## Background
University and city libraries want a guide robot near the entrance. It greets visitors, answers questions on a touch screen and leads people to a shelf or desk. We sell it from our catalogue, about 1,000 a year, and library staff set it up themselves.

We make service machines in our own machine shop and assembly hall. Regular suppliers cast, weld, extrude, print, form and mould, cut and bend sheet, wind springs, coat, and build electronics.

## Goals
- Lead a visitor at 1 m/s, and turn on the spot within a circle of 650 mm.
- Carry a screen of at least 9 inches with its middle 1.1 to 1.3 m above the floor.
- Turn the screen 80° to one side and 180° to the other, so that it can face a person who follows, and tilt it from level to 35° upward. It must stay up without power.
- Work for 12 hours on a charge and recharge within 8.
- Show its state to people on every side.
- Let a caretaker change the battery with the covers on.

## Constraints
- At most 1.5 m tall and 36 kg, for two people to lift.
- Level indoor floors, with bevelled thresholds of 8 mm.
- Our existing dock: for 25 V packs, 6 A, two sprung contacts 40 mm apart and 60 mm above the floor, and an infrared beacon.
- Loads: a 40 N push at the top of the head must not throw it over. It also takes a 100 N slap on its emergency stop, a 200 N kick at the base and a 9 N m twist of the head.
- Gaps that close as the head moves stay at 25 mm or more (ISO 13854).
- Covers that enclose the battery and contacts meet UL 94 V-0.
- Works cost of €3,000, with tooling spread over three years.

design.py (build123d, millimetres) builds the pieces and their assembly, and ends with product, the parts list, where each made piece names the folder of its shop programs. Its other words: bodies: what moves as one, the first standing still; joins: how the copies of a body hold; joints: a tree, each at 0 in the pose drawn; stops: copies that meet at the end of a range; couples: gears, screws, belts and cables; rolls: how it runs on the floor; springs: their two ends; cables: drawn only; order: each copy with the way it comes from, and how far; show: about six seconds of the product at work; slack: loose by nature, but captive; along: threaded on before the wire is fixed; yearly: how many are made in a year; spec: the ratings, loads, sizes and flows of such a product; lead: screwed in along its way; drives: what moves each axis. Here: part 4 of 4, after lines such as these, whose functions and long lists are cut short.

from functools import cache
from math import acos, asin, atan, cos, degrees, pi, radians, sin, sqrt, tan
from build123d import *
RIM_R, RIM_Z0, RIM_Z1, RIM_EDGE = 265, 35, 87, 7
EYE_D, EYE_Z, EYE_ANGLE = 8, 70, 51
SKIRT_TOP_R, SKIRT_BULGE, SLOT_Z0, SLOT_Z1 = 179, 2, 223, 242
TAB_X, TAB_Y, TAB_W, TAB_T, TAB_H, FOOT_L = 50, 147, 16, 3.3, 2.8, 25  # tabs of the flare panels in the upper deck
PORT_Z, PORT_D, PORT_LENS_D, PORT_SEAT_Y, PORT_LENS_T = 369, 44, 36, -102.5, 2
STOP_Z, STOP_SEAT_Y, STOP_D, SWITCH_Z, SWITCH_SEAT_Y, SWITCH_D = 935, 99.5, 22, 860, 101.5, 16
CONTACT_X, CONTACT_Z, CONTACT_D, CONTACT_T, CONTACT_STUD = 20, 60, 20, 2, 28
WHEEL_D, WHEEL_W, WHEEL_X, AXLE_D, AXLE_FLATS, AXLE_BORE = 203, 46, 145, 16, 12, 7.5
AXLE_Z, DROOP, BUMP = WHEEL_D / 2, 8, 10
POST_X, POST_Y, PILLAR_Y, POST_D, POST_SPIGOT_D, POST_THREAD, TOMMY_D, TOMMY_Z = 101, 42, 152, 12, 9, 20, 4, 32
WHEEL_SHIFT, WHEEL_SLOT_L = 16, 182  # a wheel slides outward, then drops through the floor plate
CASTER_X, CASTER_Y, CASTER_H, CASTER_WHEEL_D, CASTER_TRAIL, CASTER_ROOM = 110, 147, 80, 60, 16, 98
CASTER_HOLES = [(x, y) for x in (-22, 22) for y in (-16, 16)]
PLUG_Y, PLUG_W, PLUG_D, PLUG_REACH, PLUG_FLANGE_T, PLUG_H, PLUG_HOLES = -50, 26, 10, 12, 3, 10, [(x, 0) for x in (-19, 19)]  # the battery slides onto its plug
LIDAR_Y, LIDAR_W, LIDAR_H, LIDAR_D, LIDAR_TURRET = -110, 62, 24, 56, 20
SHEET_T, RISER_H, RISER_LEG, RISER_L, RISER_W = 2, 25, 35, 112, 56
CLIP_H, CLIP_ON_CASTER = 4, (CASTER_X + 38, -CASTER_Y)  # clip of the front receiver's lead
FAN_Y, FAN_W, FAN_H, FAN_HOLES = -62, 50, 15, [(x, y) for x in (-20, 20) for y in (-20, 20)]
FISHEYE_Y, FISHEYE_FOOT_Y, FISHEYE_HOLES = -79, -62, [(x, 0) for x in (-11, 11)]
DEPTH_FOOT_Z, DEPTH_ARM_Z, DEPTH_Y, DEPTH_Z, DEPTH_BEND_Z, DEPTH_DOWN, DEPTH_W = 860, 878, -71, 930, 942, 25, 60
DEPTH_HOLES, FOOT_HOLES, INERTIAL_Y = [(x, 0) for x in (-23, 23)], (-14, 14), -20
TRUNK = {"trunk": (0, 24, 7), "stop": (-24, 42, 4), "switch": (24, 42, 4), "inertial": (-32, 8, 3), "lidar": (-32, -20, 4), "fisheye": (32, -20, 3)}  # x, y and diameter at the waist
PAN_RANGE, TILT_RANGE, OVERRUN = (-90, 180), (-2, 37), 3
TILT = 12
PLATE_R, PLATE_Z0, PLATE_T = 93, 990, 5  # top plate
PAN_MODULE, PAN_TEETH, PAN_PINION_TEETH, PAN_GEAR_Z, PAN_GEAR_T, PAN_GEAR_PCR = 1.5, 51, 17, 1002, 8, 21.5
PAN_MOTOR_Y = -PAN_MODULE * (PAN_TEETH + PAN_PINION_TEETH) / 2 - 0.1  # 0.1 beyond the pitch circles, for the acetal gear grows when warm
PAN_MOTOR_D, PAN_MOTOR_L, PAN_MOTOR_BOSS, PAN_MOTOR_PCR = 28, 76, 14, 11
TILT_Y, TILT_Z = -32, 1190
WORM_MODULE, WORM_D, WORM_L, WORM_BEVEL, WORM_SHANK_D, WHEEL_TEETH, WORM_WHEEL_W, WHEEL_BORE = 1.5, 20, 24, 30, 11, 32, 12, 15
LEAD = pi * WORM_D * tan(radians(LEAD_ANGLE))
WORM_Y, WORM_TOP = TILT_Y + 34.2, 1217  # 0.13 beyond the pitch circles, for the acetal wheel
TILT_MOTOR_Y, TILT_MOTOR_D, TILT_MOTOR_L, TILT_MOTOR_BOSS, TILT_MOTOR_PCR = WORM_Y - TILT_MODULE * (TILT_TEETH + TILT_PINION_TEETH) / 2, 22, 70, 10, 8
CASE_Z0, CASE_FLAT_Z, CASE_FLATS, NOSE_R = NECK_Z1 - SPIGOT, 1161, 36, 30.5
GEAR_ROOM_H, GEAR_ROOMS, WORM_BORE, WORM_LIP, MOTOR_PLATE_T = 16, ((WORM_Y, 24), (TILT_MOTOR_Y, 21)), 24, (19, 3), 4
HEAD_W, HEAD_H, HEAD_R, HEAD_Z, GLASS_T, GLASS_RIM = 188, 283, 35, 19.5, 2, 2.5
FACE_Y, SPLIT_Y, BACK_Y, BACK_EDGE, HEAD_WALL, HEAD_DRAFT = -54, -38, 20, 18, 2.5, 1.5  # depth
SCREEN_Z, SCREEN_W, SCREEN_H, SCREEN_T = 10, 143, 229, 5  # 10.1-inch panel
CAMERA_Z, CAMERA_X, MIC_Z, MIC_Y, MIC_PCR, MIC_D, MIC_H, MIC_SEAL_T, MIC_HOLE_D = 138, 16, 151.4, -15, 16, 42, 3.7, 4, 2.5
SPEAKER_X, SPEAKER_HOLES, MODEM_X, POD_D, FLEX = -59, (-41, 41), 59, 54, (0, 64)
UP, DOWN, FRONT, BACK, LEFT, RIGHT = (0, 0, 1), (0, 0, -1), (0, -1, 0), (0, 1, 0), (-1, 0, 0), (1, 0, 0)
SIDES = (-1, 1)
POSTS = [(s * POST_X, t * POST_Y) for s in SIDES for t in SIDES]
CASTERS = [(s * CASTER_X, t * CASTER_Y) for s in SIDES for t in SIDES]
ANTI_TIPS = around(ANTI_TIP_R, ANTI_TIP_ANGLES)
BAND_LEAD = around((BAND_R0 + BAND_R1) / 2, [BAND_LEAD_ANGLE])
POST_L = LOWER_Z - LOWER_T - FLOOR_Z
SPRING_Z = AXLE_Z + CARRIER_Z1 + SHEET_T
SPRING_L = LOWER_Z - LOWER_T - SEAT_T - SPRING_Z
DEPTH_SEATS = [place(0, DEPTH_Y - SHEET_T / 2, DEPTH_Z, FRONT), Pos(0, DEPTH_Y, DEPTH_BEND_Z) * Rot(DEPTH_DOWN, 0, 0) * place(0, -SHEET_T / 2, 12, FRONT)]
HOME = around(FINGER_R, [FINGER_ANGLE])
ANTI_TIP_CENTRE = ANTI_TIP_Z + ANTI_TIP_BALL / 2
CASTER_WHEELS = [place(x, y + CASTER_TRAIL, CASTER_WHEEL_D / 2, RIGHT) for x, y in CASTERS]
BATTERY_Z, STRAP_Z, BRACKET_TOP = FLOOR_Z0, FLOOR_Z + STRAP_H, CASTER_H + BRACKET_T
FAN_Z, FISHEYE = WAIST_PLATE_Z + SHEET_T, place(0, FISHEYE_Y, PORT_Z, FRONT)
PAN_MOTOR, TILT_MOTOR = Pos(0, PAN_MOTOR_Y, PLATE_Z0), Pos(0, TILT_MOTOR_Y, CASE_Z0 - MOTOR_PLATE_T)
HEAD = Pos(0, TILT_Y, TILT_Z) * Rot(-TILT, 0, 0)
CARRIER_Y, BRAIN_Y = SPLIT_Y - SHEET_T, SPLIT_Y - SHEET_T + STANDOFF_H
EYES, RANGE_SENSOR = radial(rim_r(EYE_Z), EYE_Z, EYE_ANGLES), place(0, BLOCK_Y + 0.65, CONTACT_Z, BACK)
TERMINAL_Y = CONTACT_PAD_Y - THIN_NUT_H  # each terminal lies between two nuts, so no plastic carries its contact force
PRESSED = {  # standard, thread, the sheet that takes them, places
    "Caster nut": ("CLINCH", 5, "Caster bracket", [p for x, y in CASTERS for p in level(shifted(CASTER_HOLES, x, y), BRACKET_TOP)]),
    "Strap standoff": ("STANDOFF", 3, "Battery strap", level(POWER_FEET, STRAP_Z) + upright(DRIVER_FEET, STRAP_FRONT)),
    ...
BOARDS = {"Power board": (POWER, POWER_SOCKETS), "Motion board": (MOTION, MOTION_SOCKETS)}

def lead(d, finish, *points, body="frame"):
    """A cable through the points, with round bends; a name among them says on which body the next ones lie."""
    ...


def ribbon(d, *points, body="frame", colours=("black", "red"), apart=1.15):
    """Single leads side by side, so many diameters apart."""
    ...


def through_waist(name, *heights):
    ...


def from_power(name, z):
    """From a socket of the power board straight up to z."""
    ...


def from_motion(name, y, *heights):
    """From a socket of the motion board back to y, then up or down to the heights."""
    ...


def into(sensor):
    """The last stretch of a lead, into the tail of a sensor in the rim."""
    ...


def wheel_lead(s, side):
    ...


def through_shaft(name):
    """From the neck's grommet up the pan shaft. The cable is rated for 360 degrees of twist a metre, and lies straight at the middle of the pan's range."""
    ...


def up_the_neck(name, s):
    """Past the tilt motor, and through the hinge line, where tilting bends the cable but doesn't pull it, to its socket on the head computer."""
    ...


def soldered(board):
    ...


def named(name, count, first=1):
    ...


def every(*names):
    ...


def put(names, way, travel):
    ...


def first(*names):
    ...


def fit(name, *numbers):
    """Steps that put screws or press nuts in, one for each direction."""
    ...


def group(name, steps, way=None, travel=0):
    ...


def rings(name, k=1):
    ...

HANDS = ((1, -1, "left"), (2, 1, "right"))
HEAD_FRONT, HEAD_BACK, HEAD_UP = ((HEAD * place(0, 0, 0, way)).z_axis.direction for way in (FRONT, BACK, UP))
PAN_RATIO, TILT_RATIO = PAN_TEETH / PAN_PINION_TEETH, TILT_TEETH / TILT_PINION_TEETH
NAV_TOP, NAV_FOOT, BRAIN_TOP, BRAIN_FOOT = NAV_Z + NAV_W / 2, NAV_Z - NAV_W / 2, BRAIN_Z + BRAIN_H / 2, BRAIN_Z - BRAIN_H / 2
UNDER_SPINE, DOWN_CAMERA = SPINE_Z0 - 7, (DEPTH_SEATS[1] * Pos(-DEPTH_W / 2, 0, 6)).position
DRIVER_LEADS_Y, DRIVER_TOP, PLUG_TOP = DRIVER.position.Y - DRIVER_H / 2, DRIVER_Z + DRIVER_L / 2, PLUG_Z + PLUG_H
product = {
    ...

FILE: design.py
    "joins": [
        *[[copy, f"{sheet}-{k // len(CASTER_HOLES) + 1 if name == 'Caster nut' else 1}", "press"] for name, (_, _, sheet, _) in PRESSED.items() for k, copy in enumerate(every(name))],
        *[[copy, board + "-1", "solder"] for board in BOARDS for copy in soldered(board)],
        *[[copy, "Top plate-1", "press"] for copy in named("Stop pin", 2)], ["Stop pin-3", "Tilt case-1", "press"], *[[f"Datum pin-{k}", f"Upright-{k}", "press"] for k in (1, 2)],
        # The pan bearings slide into their seats on a removable retaining compound; shoulders and the circlip take the thrust
        *[[f"Pan bearing {part}-{k}", host, "glue"] for k in (1, 2) for part, host in (("outer", "Pan housing-1"), ("inner", "Pan shaft-1"))], ["Circlip-1", "Pan shaft-1", "snap"],
        ["Hinge bearing outer-1", "Tilt case-1", "press"], ["Hinge bearing outer-2", "Gearbox lid-1", "press"], ["Worm bush-1", "Motor plate-1", "press"],
        ["Worm wheel-1", "Hinge pin-1", "press"], ["Inertial unit-1", "Upper deck-1", "glue"],
        *[[copy, "Battery strap-1", "glue"] for copy in named("Battery pad", 2)], ["Microphone seal-1", "Microphone ring-1", "glue"],
        ["Cable clip-1", "Caster bracket-3", "glue"], ["Range sensor-1", "Contact block-1", "glue"], *[[copy, "Rim-1", "glue"] for copy in named("Infrared receiver", len(EYES))],
        ["Trunk grommet-1", "Waist plate-1", "glue"], ["Neck grommet-1", "Spine plate-1", "glue"],
        *[[copy, "Head carrier-1", "glue"] for copy in ("Modem-1", "Microphone ring-1", "Face camera-1", "Wide camera-1")],
        ["Face glass-1", "Head bezel-1", "glue"], ["Display-1", "Face glass-1", "glue"], ["Chest window-1", "Front cover-1", "glue"], ["Emblem-1", "Front cover-1", "glue"],
        ["Port bezel-1", "Front flare-1", "glue"], ["Port lens-1", "Port bezel-1", "glue"], ["Light band-1", "Rim-1", "glue"],
    ],
    "joints": [
        *[{"name": f"{side} suspension", "type": "slide", "on": "frame", "moves": f"{side} carrier", "at": [s * POST_X, POST_Y, AXLE_Z], "axis": UP, "range": [-DROOP, BUMP]} for _, s, side in HANDS],
        *[{"name": f"{side} wheel", "type": "hinge", "on": f"{side} carrier", "moves": f"{side} wheel", "at": [s * WHEEL_X, 0, AXLE_Z], "axis": RIGHT} for _, s, side in HANDS],
        *[{"name": f"caster swivel {k}", "type": "hinge", "on": "frame", "moves": f"caster fork {k}", "at": [x, y, CASTER_H - 12], "axis": UP} for k, (x, y) in enumerate(CASTERS, 1)],
        *[{"name": f"caster roll {k}", "type": "hinge", "on": f"caster fork {k}", "moves": f"caster wheel {k}", "at": p.position, "axis": RIGHT} for k, p in enumerate(CASTER_WHEELS, 1)],
        *[{"name": f"anti-tip ball {k}", "type": "ball", "on": "frame", "moves": f"anti-tip ball {k}", "at": [x, y, ANTI_TIP_CENTRE], "axis": UP, "slack": True} for k, (x, y) in enumerate(ANTI_TIPS, 1)],
        {"name": "pan", "type": "hinge", "on": "frame", "moves": "neck", "at": [0, 0, PLATE_Z0], "axis": UP, "range": PAN_RANGE},
        {"name": "pan rotor", "type": "hinge", "on": "frame", "moves": "pan rotor", "at": PAN_MOTOR.position, "axis": UP},
        {"name": "tilt", "type": "hinge", "on": "neck", "moves": "head", "at": HEAD.position, "axis": LEFT, "range": [end - TILT for end in TILT_RANGE]},
        {"name": "worm", "type": "hinge", "on": "neck", "moves": "worm", "at": [0, WORM_Y, TILT_Z], "axis": UP},
        {"name": "tilt rotor", "type": "hinge", "on": "neck", "moves": "tilt rotor", "at": TILT_MOTOR.position, "axis": UP},
    ],
    "stops": [stop for k, _, side in HANDS for stop in ({"joint": f"{side} suspension", "at": -DROOP, "between": [f"Wheel carrier-{k}", f"Droop stop-{2 * k}"]},
                                                        {"joint": f"{side} suspension", "at": BUMP, "between": [f"Carrier cap-{k}", f"Spring seat-{2 * k}"]})],
    "couples": [
        {"follows": "pan rotor", "drive": "pan", "ratio": -PAN_RATIO, "between": ["Pan pinion-1", "Pan gear-1"]},
        {"follows": "worm", "drive": "tilt", "ratio": WHEEL_TEETH, "between": ["Worm-1", "Worm wheel-1"]},
        {"follows": "tilt rotor", "drive": "worm", "ratio": -TILT_RATIO, "between": ["Tilt pinion-1", "Tilt gear-1"]},
    ],
    "springs": [{"copy": f"Suspension spring-{k}", "from": ["frame", [x, y, SPRING_Z + SPRING_L]], "to": [f"{'left' if x < 0 else 'right'} carrier", [x, y, SPRING_Z]]} for k, (x, y) in enumerate(POSTS, 1)],
    "drives": [
        *[{"joint": f"{side} wheel", "by": [f"Hub stator-{k}", f"Hub rotor-{k}"], "rated": 5, "peak": 15, "speed": 680} for k, _, side in HANDS],
        {"joint": "pan", "by": ["Pan motor-1", "Pan motor shaft-1"], "rated": 1, "peak": 2.4, "speed": 90},
        {"joint": "tilt", "by": ["Tilt motor-1", "Tilt motor shaft-1"], "rated": 2, "peak": 4, "speed": 40},
    ],
    "rolls": {"along": FRONT, "wheels": [[f"{side} wheel", f"Tyre-{k}"] for k, _, side in HANDS] + [[f"caster roll {k}", f"Caster wheel-{k}"] for k in range(1, 5)]},
    # Supply rails, all from the power board:
    #   battery 25 V, through the pack's own 40 A fuse; the dock charges it at 6 A through the contacts, an ideal diode and a switch
    #   drives 25 V, 24 A at the motors' peak and 30 A at most, through a precharge resistor and then a 30 A relay: wheel driver
    #   navigation 12 V, 3 A: navigation computer with lidar and cameras, 2 A
    #   head 12 V, 3 A: head computer with display, cameras, speaker and modem, 1.8 A
    #   auxiliary 12 V, 3 A: both boards' controllers, the driver's logic, relays, fan, home switch and light band, 0.9 A; through the stop button, the neck's two bridges, 1.8 A at most
    #   5 V and 3.3 V, 0.1 A, from the auxiliary rail: infrared receivers, range sensor, inertial unit, the neck's encoders
    # The power switch starts the three 12 V rails; without them the relay is open. While the dock charges, the power board switches the navigation and head rails off.
    # Stop button: one contact cuts the neck's bridges. The other trips the wheel driver's quick stop, which brakes into the battery, and a second later lets the relay drop;
    #   the driver then shorts the windings. Both controllers read their contact, the power board's also the voltage behind the relay, and they hold the drives off until a restart command.
    # Hub motors with Halls and encoders: wheel driver, a lead through each axle. CAN joins driver, power board, motion board and navigation computer.
    # Battery gauge and thermistor, dock voltage, infrared receivers, range sensor, light band: power board.
    # Pan and tilt motors with their encoders: bridges on the motion board, 0.9 A each. The pan finds its zero at the home switch, the tilt at its upper stop. Inertial unit, fan: motion board.
    # Lidar, fisheye, depth cameras: USB of the navigation computer. Display, head cameras, microphones, speaker, modem: head computer.
    "cables": [
        *ribbon(4, *from_power("battery", 208), (0, PLUG_Y, 208), (0, PLUG_Y, PLUG_TOP), colours=("red", "black"), apart=1.8),
        lead(3, "grey rubber", *from_power("gauge", 194), (10, PLUG_Y, 194), (10, PLUG_Y, PLUG_TOP)),
        *ribbon(4, *from_power("wheels", 208), *[(x, DRIVER_LEADS_Y, z) for x, z in ((59, 208), (59, 180), (24, 156), (24, DRIVER_TOP))], colours=("red", "black"), apart=1.8),
        lead(4, "blue rubber", *from_power("driver", 195), (27, -58, 195), (0, DRIVER_LEADS_Y, 168), (0, DRIVER_LEADS_Y, DRIVER_TOP)),
        *[wheel_lead(s, side) for _, s, side in HANDS],
        *[lead(2.5, colour, (x + s * 2.5, y, z0), (x + s * 2.5, y, 198), (32 + s * 2.5, 125, 198), (s * CONTACT_X, TERMINAL_Y - 22, 104), (s * CONTACT_X, TERMINAL_Y - 2.4, 85), (s * CONTACT_X, TERMINAL_Y - 2.4, CONTACT_Z + 18))
          for s, colour in ((-1, "black rubber"), (1, "red rubber")) for x, y, z0 in from_power("charge", 0)[:1]],
        *ribbon(1.2, *from_power("light", 190), (-66, 120, 190), (*BAND_LEAD[0], 100), (*BAND_LEAD[0], RIM_Z0), colours=("black", "green", "red")),
        lead(3, "grey rubber", *from_power("front eye", 198), (76, -110, 165), *[(CLIP_ON_CASTER[0] + dx, CLIP_ON_CASTER[1], BRACKET_TOP + CLIP_H) for dx in (-36, 18)], *into(EYES[0])),
        *[lead(3, "grey rubber", *from_power(name, 192), (s * 30, 104, 192), (s * 39, 215, EYE_Z), *into(eye)) for name, s, eye in (("right eye", 1, EYES[1]), ("left eye", -1, EYES[2]))],
        lead(3, "grey rubber", *from_power("range", 192), (-12, 104, 192), (-12, 185, 70), (0, 220, CONTACT_Z), *into(RANGE_SENSOR)),
        lead(7, "black rubber", *from_power("trunk", 300), *from_motion("trunk", TRUNK["trunk"][1], 440)[::-1]),
        lead(4, "yellow rubber", *from_power("stop", 300), *through_waist("stop", 440, 880), (0, 46, 910), (0, 46, STOP_Z), (0, STOP_SEAT_Y - 34, STOP_Z)),
        lead(4, "grey rubber", *from_power("switch", 300), *through_waist("switch", 440, 700), (0, 56, 800), (0, 56, SWITCH_Z), (0, SWITCH_SEAT_Y - 26, SWITCH_Z)),
        lead(4, "black rubber", (-12, LIDAR_Y + LIDAR_W / 2, 206), (-12, 32, 206), (-12, 32, 280), *through_waist("lidar", 440, 512), (-42, -40, 545), (-42, -40, NAV_FOOT)),
        lead(3, "black rubber", (0, FISHEYE_Y, PORT_Z), (0, -50, PORT_Z), *through_waist("fisheye", 440, 512), (42, -40, 545), (42, -40, NAV_FOOT)),
        lead(3, "grey rubber", (-10, INERTIAL_Y, SLOT_Z1 + 10), (-10, INERTIAL_Y, 275), (-32, 8, 320), *from_motion("inertial", TRUNK["inertial"][1])[::-1]),
        *ribbon(1.4, *[(-22, FAN_Y + 14, z) for z in (FAN_Z + FAN_H, UNDER_SPINE)], *from_motion("fan", 2, UNDER_SPINE)[::-1]),
        lead(5, "black rubber", *from_motion("computer", 16, UNDER_SPINE), (18, -42, UNDER_SPINE), (18, -42, NAV_FOOT)),
        lead(3, "black rubber", (DEPTH_W / 2, DEPTH_Y - 7, DEPTH_Z), (44, DEPTH_Y - 7, DEPTH_Z), (44, DEPTH_Y - 7, 880), (20, -40, 780), (20, -40, NAV_TOP)),
        lead(3, "black rubber", DOWN_CAMERA, DOWN_CAMERA + (-14, 0, 0), (-44, DEPTH_Y - 7, 880), (-20, -40, 780), (-20, -40, NAV_TOP)),
        lead(4, "grey rubber", *from_motion("pan", 8, 898), (-30, PAN_MOTOR_Y, 898), (0, PAN_MOTOR_Y, 898), (0, PAN_MOTOR_Y, PLATE_Z0 - PAN_MOTOR_L)),
        lead(3, "grey rubber", *from_motion("home", 6, 880), (*HOME[0], 935), (*HOME[0], PAN_GEAR_Z - SHEET_T - 31)),
        lead(4, "grey rubber", *from_motion("tilt", 10), *through_shaft("tilt"), (0, TILT_MOTOR_Y, 1048), (0, TILT_MOTOR_Y, CASE_Z0 - MOTOR_PLATE_T - TILT_MOTOR_L)),
        lead(4.5, "red rubber", *from_motion("head", 18), *up_the_neck("head", 1)),
        lead(4.5, "blue rubber", (-12, -42, NAV_FOOT), (-12, -42, UNDER_SPINE), (-12, 32, UNDER_SPINE), (-12, 32, 610), *up_the_neck("data", -1)),
        lead(1, "#c98a2b plastic", (FLEX[0], FACE_Y + GLASS_T + SCREEN_T, FLEX[1]), (FLEX[0], -28, FLEX[1]), (FLEX[0], -28, BRAIN_FOOT), body="head"),
        *[lead(1, "#c98a2b plastic", (s * CAMERA_X, CARRIER_Y, CAMERA_Z), (s * CAMERA_X, -28, CAMERA_Z), (s * CAMERA_X, -28, BRAIN_TOP), body="head") for s in SIDES],
        *ribbon(1.4, (0, MIC_Y, MIC_Z), (0, MIC_Y, 143), (0, -28, 137), (0, -28, BRAIN_TOP), body="head"),
        *ribbon(1.4, (SPEAKER_X, -20, 35), (SPEAKER_X, -20, 50), (-44, -28, 64), (-44, -28, BRAIN_FOOT), body="head"),
        lead(3, "black rubber", (MODEM_X, -20, 25), (MODEM_X, -20, 48), (44, -28, 64), (44, -28, BRAIN_FOOT), body="head"),
    ],
    "order": [
        first("Floor plate-1"),
        *[step for k in range(1, 5) for step in group(f"caster {k}", [
            first(f"Caster bracket-{k}"), *fit("Caster nut", *range(4 * k - 3, 4 * k + 1)), put([f"Caster {part}-{k}" for part in ("plate", "fork", "wheel")], DOWN, 50), *fit("Caster screw", *range(4 * k - 3, 4 * k + 1))], UP, 60)],
        *fit("Bracket screw"), put("Cable clip-1", UP, 10),
        put(named("Post", 6), UP, 20), put(named("Post washer", 6), DOWN, 10), *fit("Post screw", *range(1, 7)), put(named("Droop stop", 4), UP, POST_L + 5),
        *[step for k, _, side in HANDS for step in group(f"{side} slide", [
            first(f"Wheel carrier-{k}"), put(named("Lower ball bush", 2, 2 * k - 1), UP, 65), put(named("Upper ball bush", 2, 2 * k - 1), UP, 35),
            put(f"Carrier cap-{k}", UP, 10), *fit("Carrier screw", 2 * k - 1, 2 * k)], UP, 130)],
        put(named("Suspension spring", 4), UP, 80), put(named("Spring seat", 4), UP, 70),
        *group("power board", [first("Power board-1"), put(soldered("Power board"), UP, 15)]),
        *group("strap", [first("Battery strap-1"), *fit("Strap standoff"), *fit("Plug nut"), put(named("Battery pad", 2), DOWN, 130), put("Battery plug-1", UP, 25), *fit("Plug screw"),
                         put("Wheel driver-1", FRONT, 20), *fit("Driver screw"), put("@power board", UP, 20), *fit("Power board screw")], UP, 180), *fit("Strap screw"),
        # All that comes from below goes on while the bare chassis lies in its cradle, and the rim's leads are plugged in while the base is open
        *[step for k, s, _ in HANDS for step in ({"put": [f"Hub stator-{k}", f"Hub rotor-{k}", f"Tyre-{k}"], "path": [[s * WHEEL_SHIFT, 0, 0], [0, 0, -WHEEL_D]]},
                                                 put(f"Axle clamp-{k}", DOWN, 70))], *fit("Axle screw"),
        *group("contact block", [first("Contact block-1"), put("Range sensor-1", FRONT, 15)]),
        *group("rim", [first("Rim-1"), put("@contact block", BACK, 15), put(named("Charging contact", 2), BACK, 30), *[put(named(name, 2), FRONT, 15) for name in ("Block nut", "Ring terminal", "Contact nut")],
                       *[put(f"Infrared receiver-{k}", -eye.z_axis.direction, 15) for k, eye in enumerate(EYES, 1)], put("Light band-1", DOWN, 10)], DOWN, 90),
        *[put([f"Anti-tip {part}-{k}" for part in ("housing", "ball")], DOWN, 10) for k in range(1, len(ANTI_TIPS) + 1)], put(named("Diffuser", 3), DOWN, 10), *fit("Rim screw"),
        *group("lidar", [first("Lidar riser-1"), put("Lidar-1", UP, 30), *fit("Lidar screw")]),
        *group("lower deck", [first("Lower deck-1"), *fit("Riser nut"), put("@lidar", DOWN, 30), *fit("Riser screw")], UP, 40),
        put(named("Post washer", 2, 7), UP, 10), *fit("Post screw", 7, 8), put("Slot liner-1", UP, 25), put(named("Deck spacer", 4), UP, 20),
        # Each skirt piece stands on three of the rim's wells and on the lower deck; in service it lifts out of the rim and comes off sideways
        put("Left skirt-1", UP, 170), put("Right skirt-1", UP, 170), put("Skirt panel-1", UP, 170), *fit("Skirt screw"),
        put("Battery-1", DOWN, 130), put("Battery hatch-1", DOWN, 10), *fit("Hatch screw"),
        *[step for k in (1, 2) for step in group(f"upright {k}", [first(f"Upright-{k}"), put(f"Datum pin-{k}", BACK, 25), put([f"Slot nut-{k + 4}"], DOWN, 260), put([f"Slot nut-{k}", f"Slot nut-{k + 2}"], DOWN, 40),
                                                                   put(named("Slot nut", 3, 3 * k + 4), UP, 450)])],
        *group("column frame", [first("Upper deck-1"), *fit("Deck nut"), *fit("Fisheye nut"), put("@upright 1", UP, 20), put("@upright 2", UP, 20), *fit("Upright foot screw")], UP, 30), *fit("Deck screw"),
        put(named("Gusset", 4), UP, 20), *fit("Gusset foot screw", 1, 2, 3, 4), *fit("Gusset screw", 1, 2, 3, 4),
        put("Inertial unit-1", UP, 20),
        *group("fisheye", [first("Fisheye bracket-1"), put("Fisheye camera-1", FRONT, 20), *fit("Fisheye screw")], UP, 20), *fit("Fisheye bracket screw"),
        *group("waist", [first("Waist plate-1"), *fit("Waist nut"), *fit("Fan nut"), *fit("Flare nut"), put(named("Gusset", 2, 5), DOWN, 20), *fit("Gusset foot screw", 5, 6),
                         put(["Fan-1", "Trunk grommet-1"], UP, 30), *fit("Fan screw")], UP, 530), *fit("Gusset screw", 5, 6),
        *group("motion board", [first("Motion board-1"), put(soldered("Motion board"), BACK, 15)]),
        *group("spine", [first("Spine plate-1"), *fit("Spine standoff"), *fit("Spine nut"), put("Neck grommet-1", UP, 10),
                         put("@motion board", BACK, 20), *fit("Motion board screw"), put("Navigation computer-1", FRONT, 20), *fit("Computer screw")]),
        {"put": ["@spine"], "path": [[0, 0, 8], [0, -100, 0]]}, *fit("Spine screw"),
        *group("depth cameras", [first("Camera bracket-1"), *[put(f"Depth camera-{k}", seat.z_axis.direction, 20) for k, seat in enumerate(DEPTH_SEATS, 1)], *fit("Depth camera screw")]),
        *group("pan shaft", [first("Pan shaft-1"), put("Pan gear-1", DOWN, 80), put("Limit plate-1", DOWN, 80), *fit("Pan gear screw")]),
        *group("pan unit", [
            first("Top plate-1"), put(named("Stop pin", 2), UP, 15), put("Pan housing-1", DOWN, 15), *fit("Housing screw"), put(rings("Pan bearing", 1), UP, 15), put(rings("Pan bearing", 2), DOWN, 15),
            put(["Pan motor-1", "Pan motor shaft-1"], DOWN, 30), *fit("Pan motor screw"), put("Home switch-1", DOWN, 20), put("Home switch nut-1", DOWN, 30),
            put("@pan shaft", UP, 80), put("Circlip-1", DOWN, 10), put("Pan pinion-1", UP, 25), *fit("Set screw", 1)], UP, 90), *fit("Top plate screw"),
        put("Neck sleeve-1", UP, 20), *fit("Sleeve screw"), put("Shoulder cap-1", UP, 170), *fit("Cap screw"), put("@depth cameras", FRONT, 30), *fit("Camera bracket screw"),
        *group("worm", [first("Worm-1"), put("Tilt gear-1", DOWN, 25), *fit("Set screw", 3)]),

        *group("worm drive", [first("Motor plate-1"), put("Worm bush-1", UP, 10), put(["Tilt motor-1", "Tilt motor shaft-1"], DOWN, 25), *fit("Tilt motor screw"), put("Tilt pinion-1", UP, 20), *fit("Set screw", 2)]),
        *group("hinge pin", [first("Hinge pin-1"), put("Worm wheel-1", LEFT, 30)]), *group("lid", [first("Gearbox lid-1"), put(rings("Hinge bearing", 2), LEFT, 10)]),
        *group("tilt unit", [
            first("Tilt case-1"), put("Stop pin-3", LEFT, 12), put(rings("Hinge bearing", 1), RIGHT, 40), put("@hinge pin", RIGHT, 45), put("@lid", RIGHT, 15), *fit("Lid screw"),
            {**put("@worm", DOWN, 95), "lead": LEAD, "at": [0, WORM_Y, TILT_Z]}, put(rings("Worm head bearing"), UP, 15), put("End washer-3", UP, 10), *fit("End screw", 3),
            put("Worm cap-1", UP, 10), *fit("Worm cap screw"), put("@worm drive", DOWN, 25), *fit("Motor plate screw"),
            *[step for k, s, _ in HANDS for step in (put(f"Tilt lug-{k}", (s, 0, 0), 15), put(f"End washer-{k}", (s, 0, 0), 10), *fit("End screw", k))]], UP, 100), *fit("Case screw"),
        *group("head carrier", [
            first("Head carrier-1"), *fit("Head standoff"), *fit("Speaker nut"), put("Head computer-1", HEAD_BACK, 50), *fit("Head computer screw"), put(["Speaker-1", "Modem-1"], HEAD_BACK, 20), *fit("Speaker screw"),
            put("Microphone ring-1", HEAD_UP, 15), put("Microphone seal-1", HEAD_UP, 10), put(["Face camera-1", "Wide camera-1"], HEAD_FRONT, 15)], HEAD_FRONT, 90), *fit("Lug screw"),
        *group("face", [first("Head bezel-1"), put("Face glass-1", HEAD_FRONT, 10), put("Display-1", HEAD_BACK, 25)], HEAD_FRONT, 25), *fit("Bezel screw"),
        put("Head shell-1", HEAD_BACK, 120), *fit("Shell screw"),
        *group("front flare", [first("Front flare-1"), put("Port bezel-1", FRONT, 25), put("Port lens-1", FRONT, 25)]),
        *[{"put": [name], "path": [[0, 0, TAB_H + 0.1], [80 * v for v in way]]} for name, way in (("Side flare-1", LEFT), ("Side flare-2", RIGHT), ("@front flare", FRONT), ("Rear flare-1", BACK))], *fit("Flare screw"),
        *group("front cover", [first("Front cover-1"), put(["Chest window-1", "Emblem-1"], FRONT, 20)], FRONT, 110),
        *group("rear cover", [first("Rear cover-1"), put(["Stop button-1", "Power switch-1"], BACK, 45), put(["Stop button nut-1", "Power switch nut-1"], FRONT, 35)], BACK, 130), *fit("Cover screw"),
    ],
    "show": [
        {"move": {"pan": -50}, "seconds": 0.8}, {"move": {"roll": 500, "pan": 0}, "seconds": 1.5}, {"move": {"tilt": 24}, "seconds": 0.8}, {"light": True, "seconds": 0.4},
        {"move": {"pan": 140, "tilt": -10}, "seconds": 1.6}, {"move": {"roll": 0, "pan": 0, "tilt": 0}, "seconds": 1.6},
    ],
    "spec": {"size": [530, 544, 1358], "grams": 31000, "volts": 25, "run_hours": 12,
             # A push of 40 N at the top of the head, which sets the robot on its anti-tip balls; a slap on the stop button, a kick at the rim, a hand that twists the head
             "loads": [{"on": "Face glass-1", "newtons": 40, "way": HEAD_BACK, "at": (HEAD * Pos(0, FACE_Y, 140)).position}, {"on": "Stop button-1", "newtons": 100, "way": FRONT},
                       {"on": "Rim-1", "newtons": 200, "way": BACK, "at": [0, -RIM_R, CONTACT_Z]}, {"joint": "pan", "newton_metres": 9}]},
}
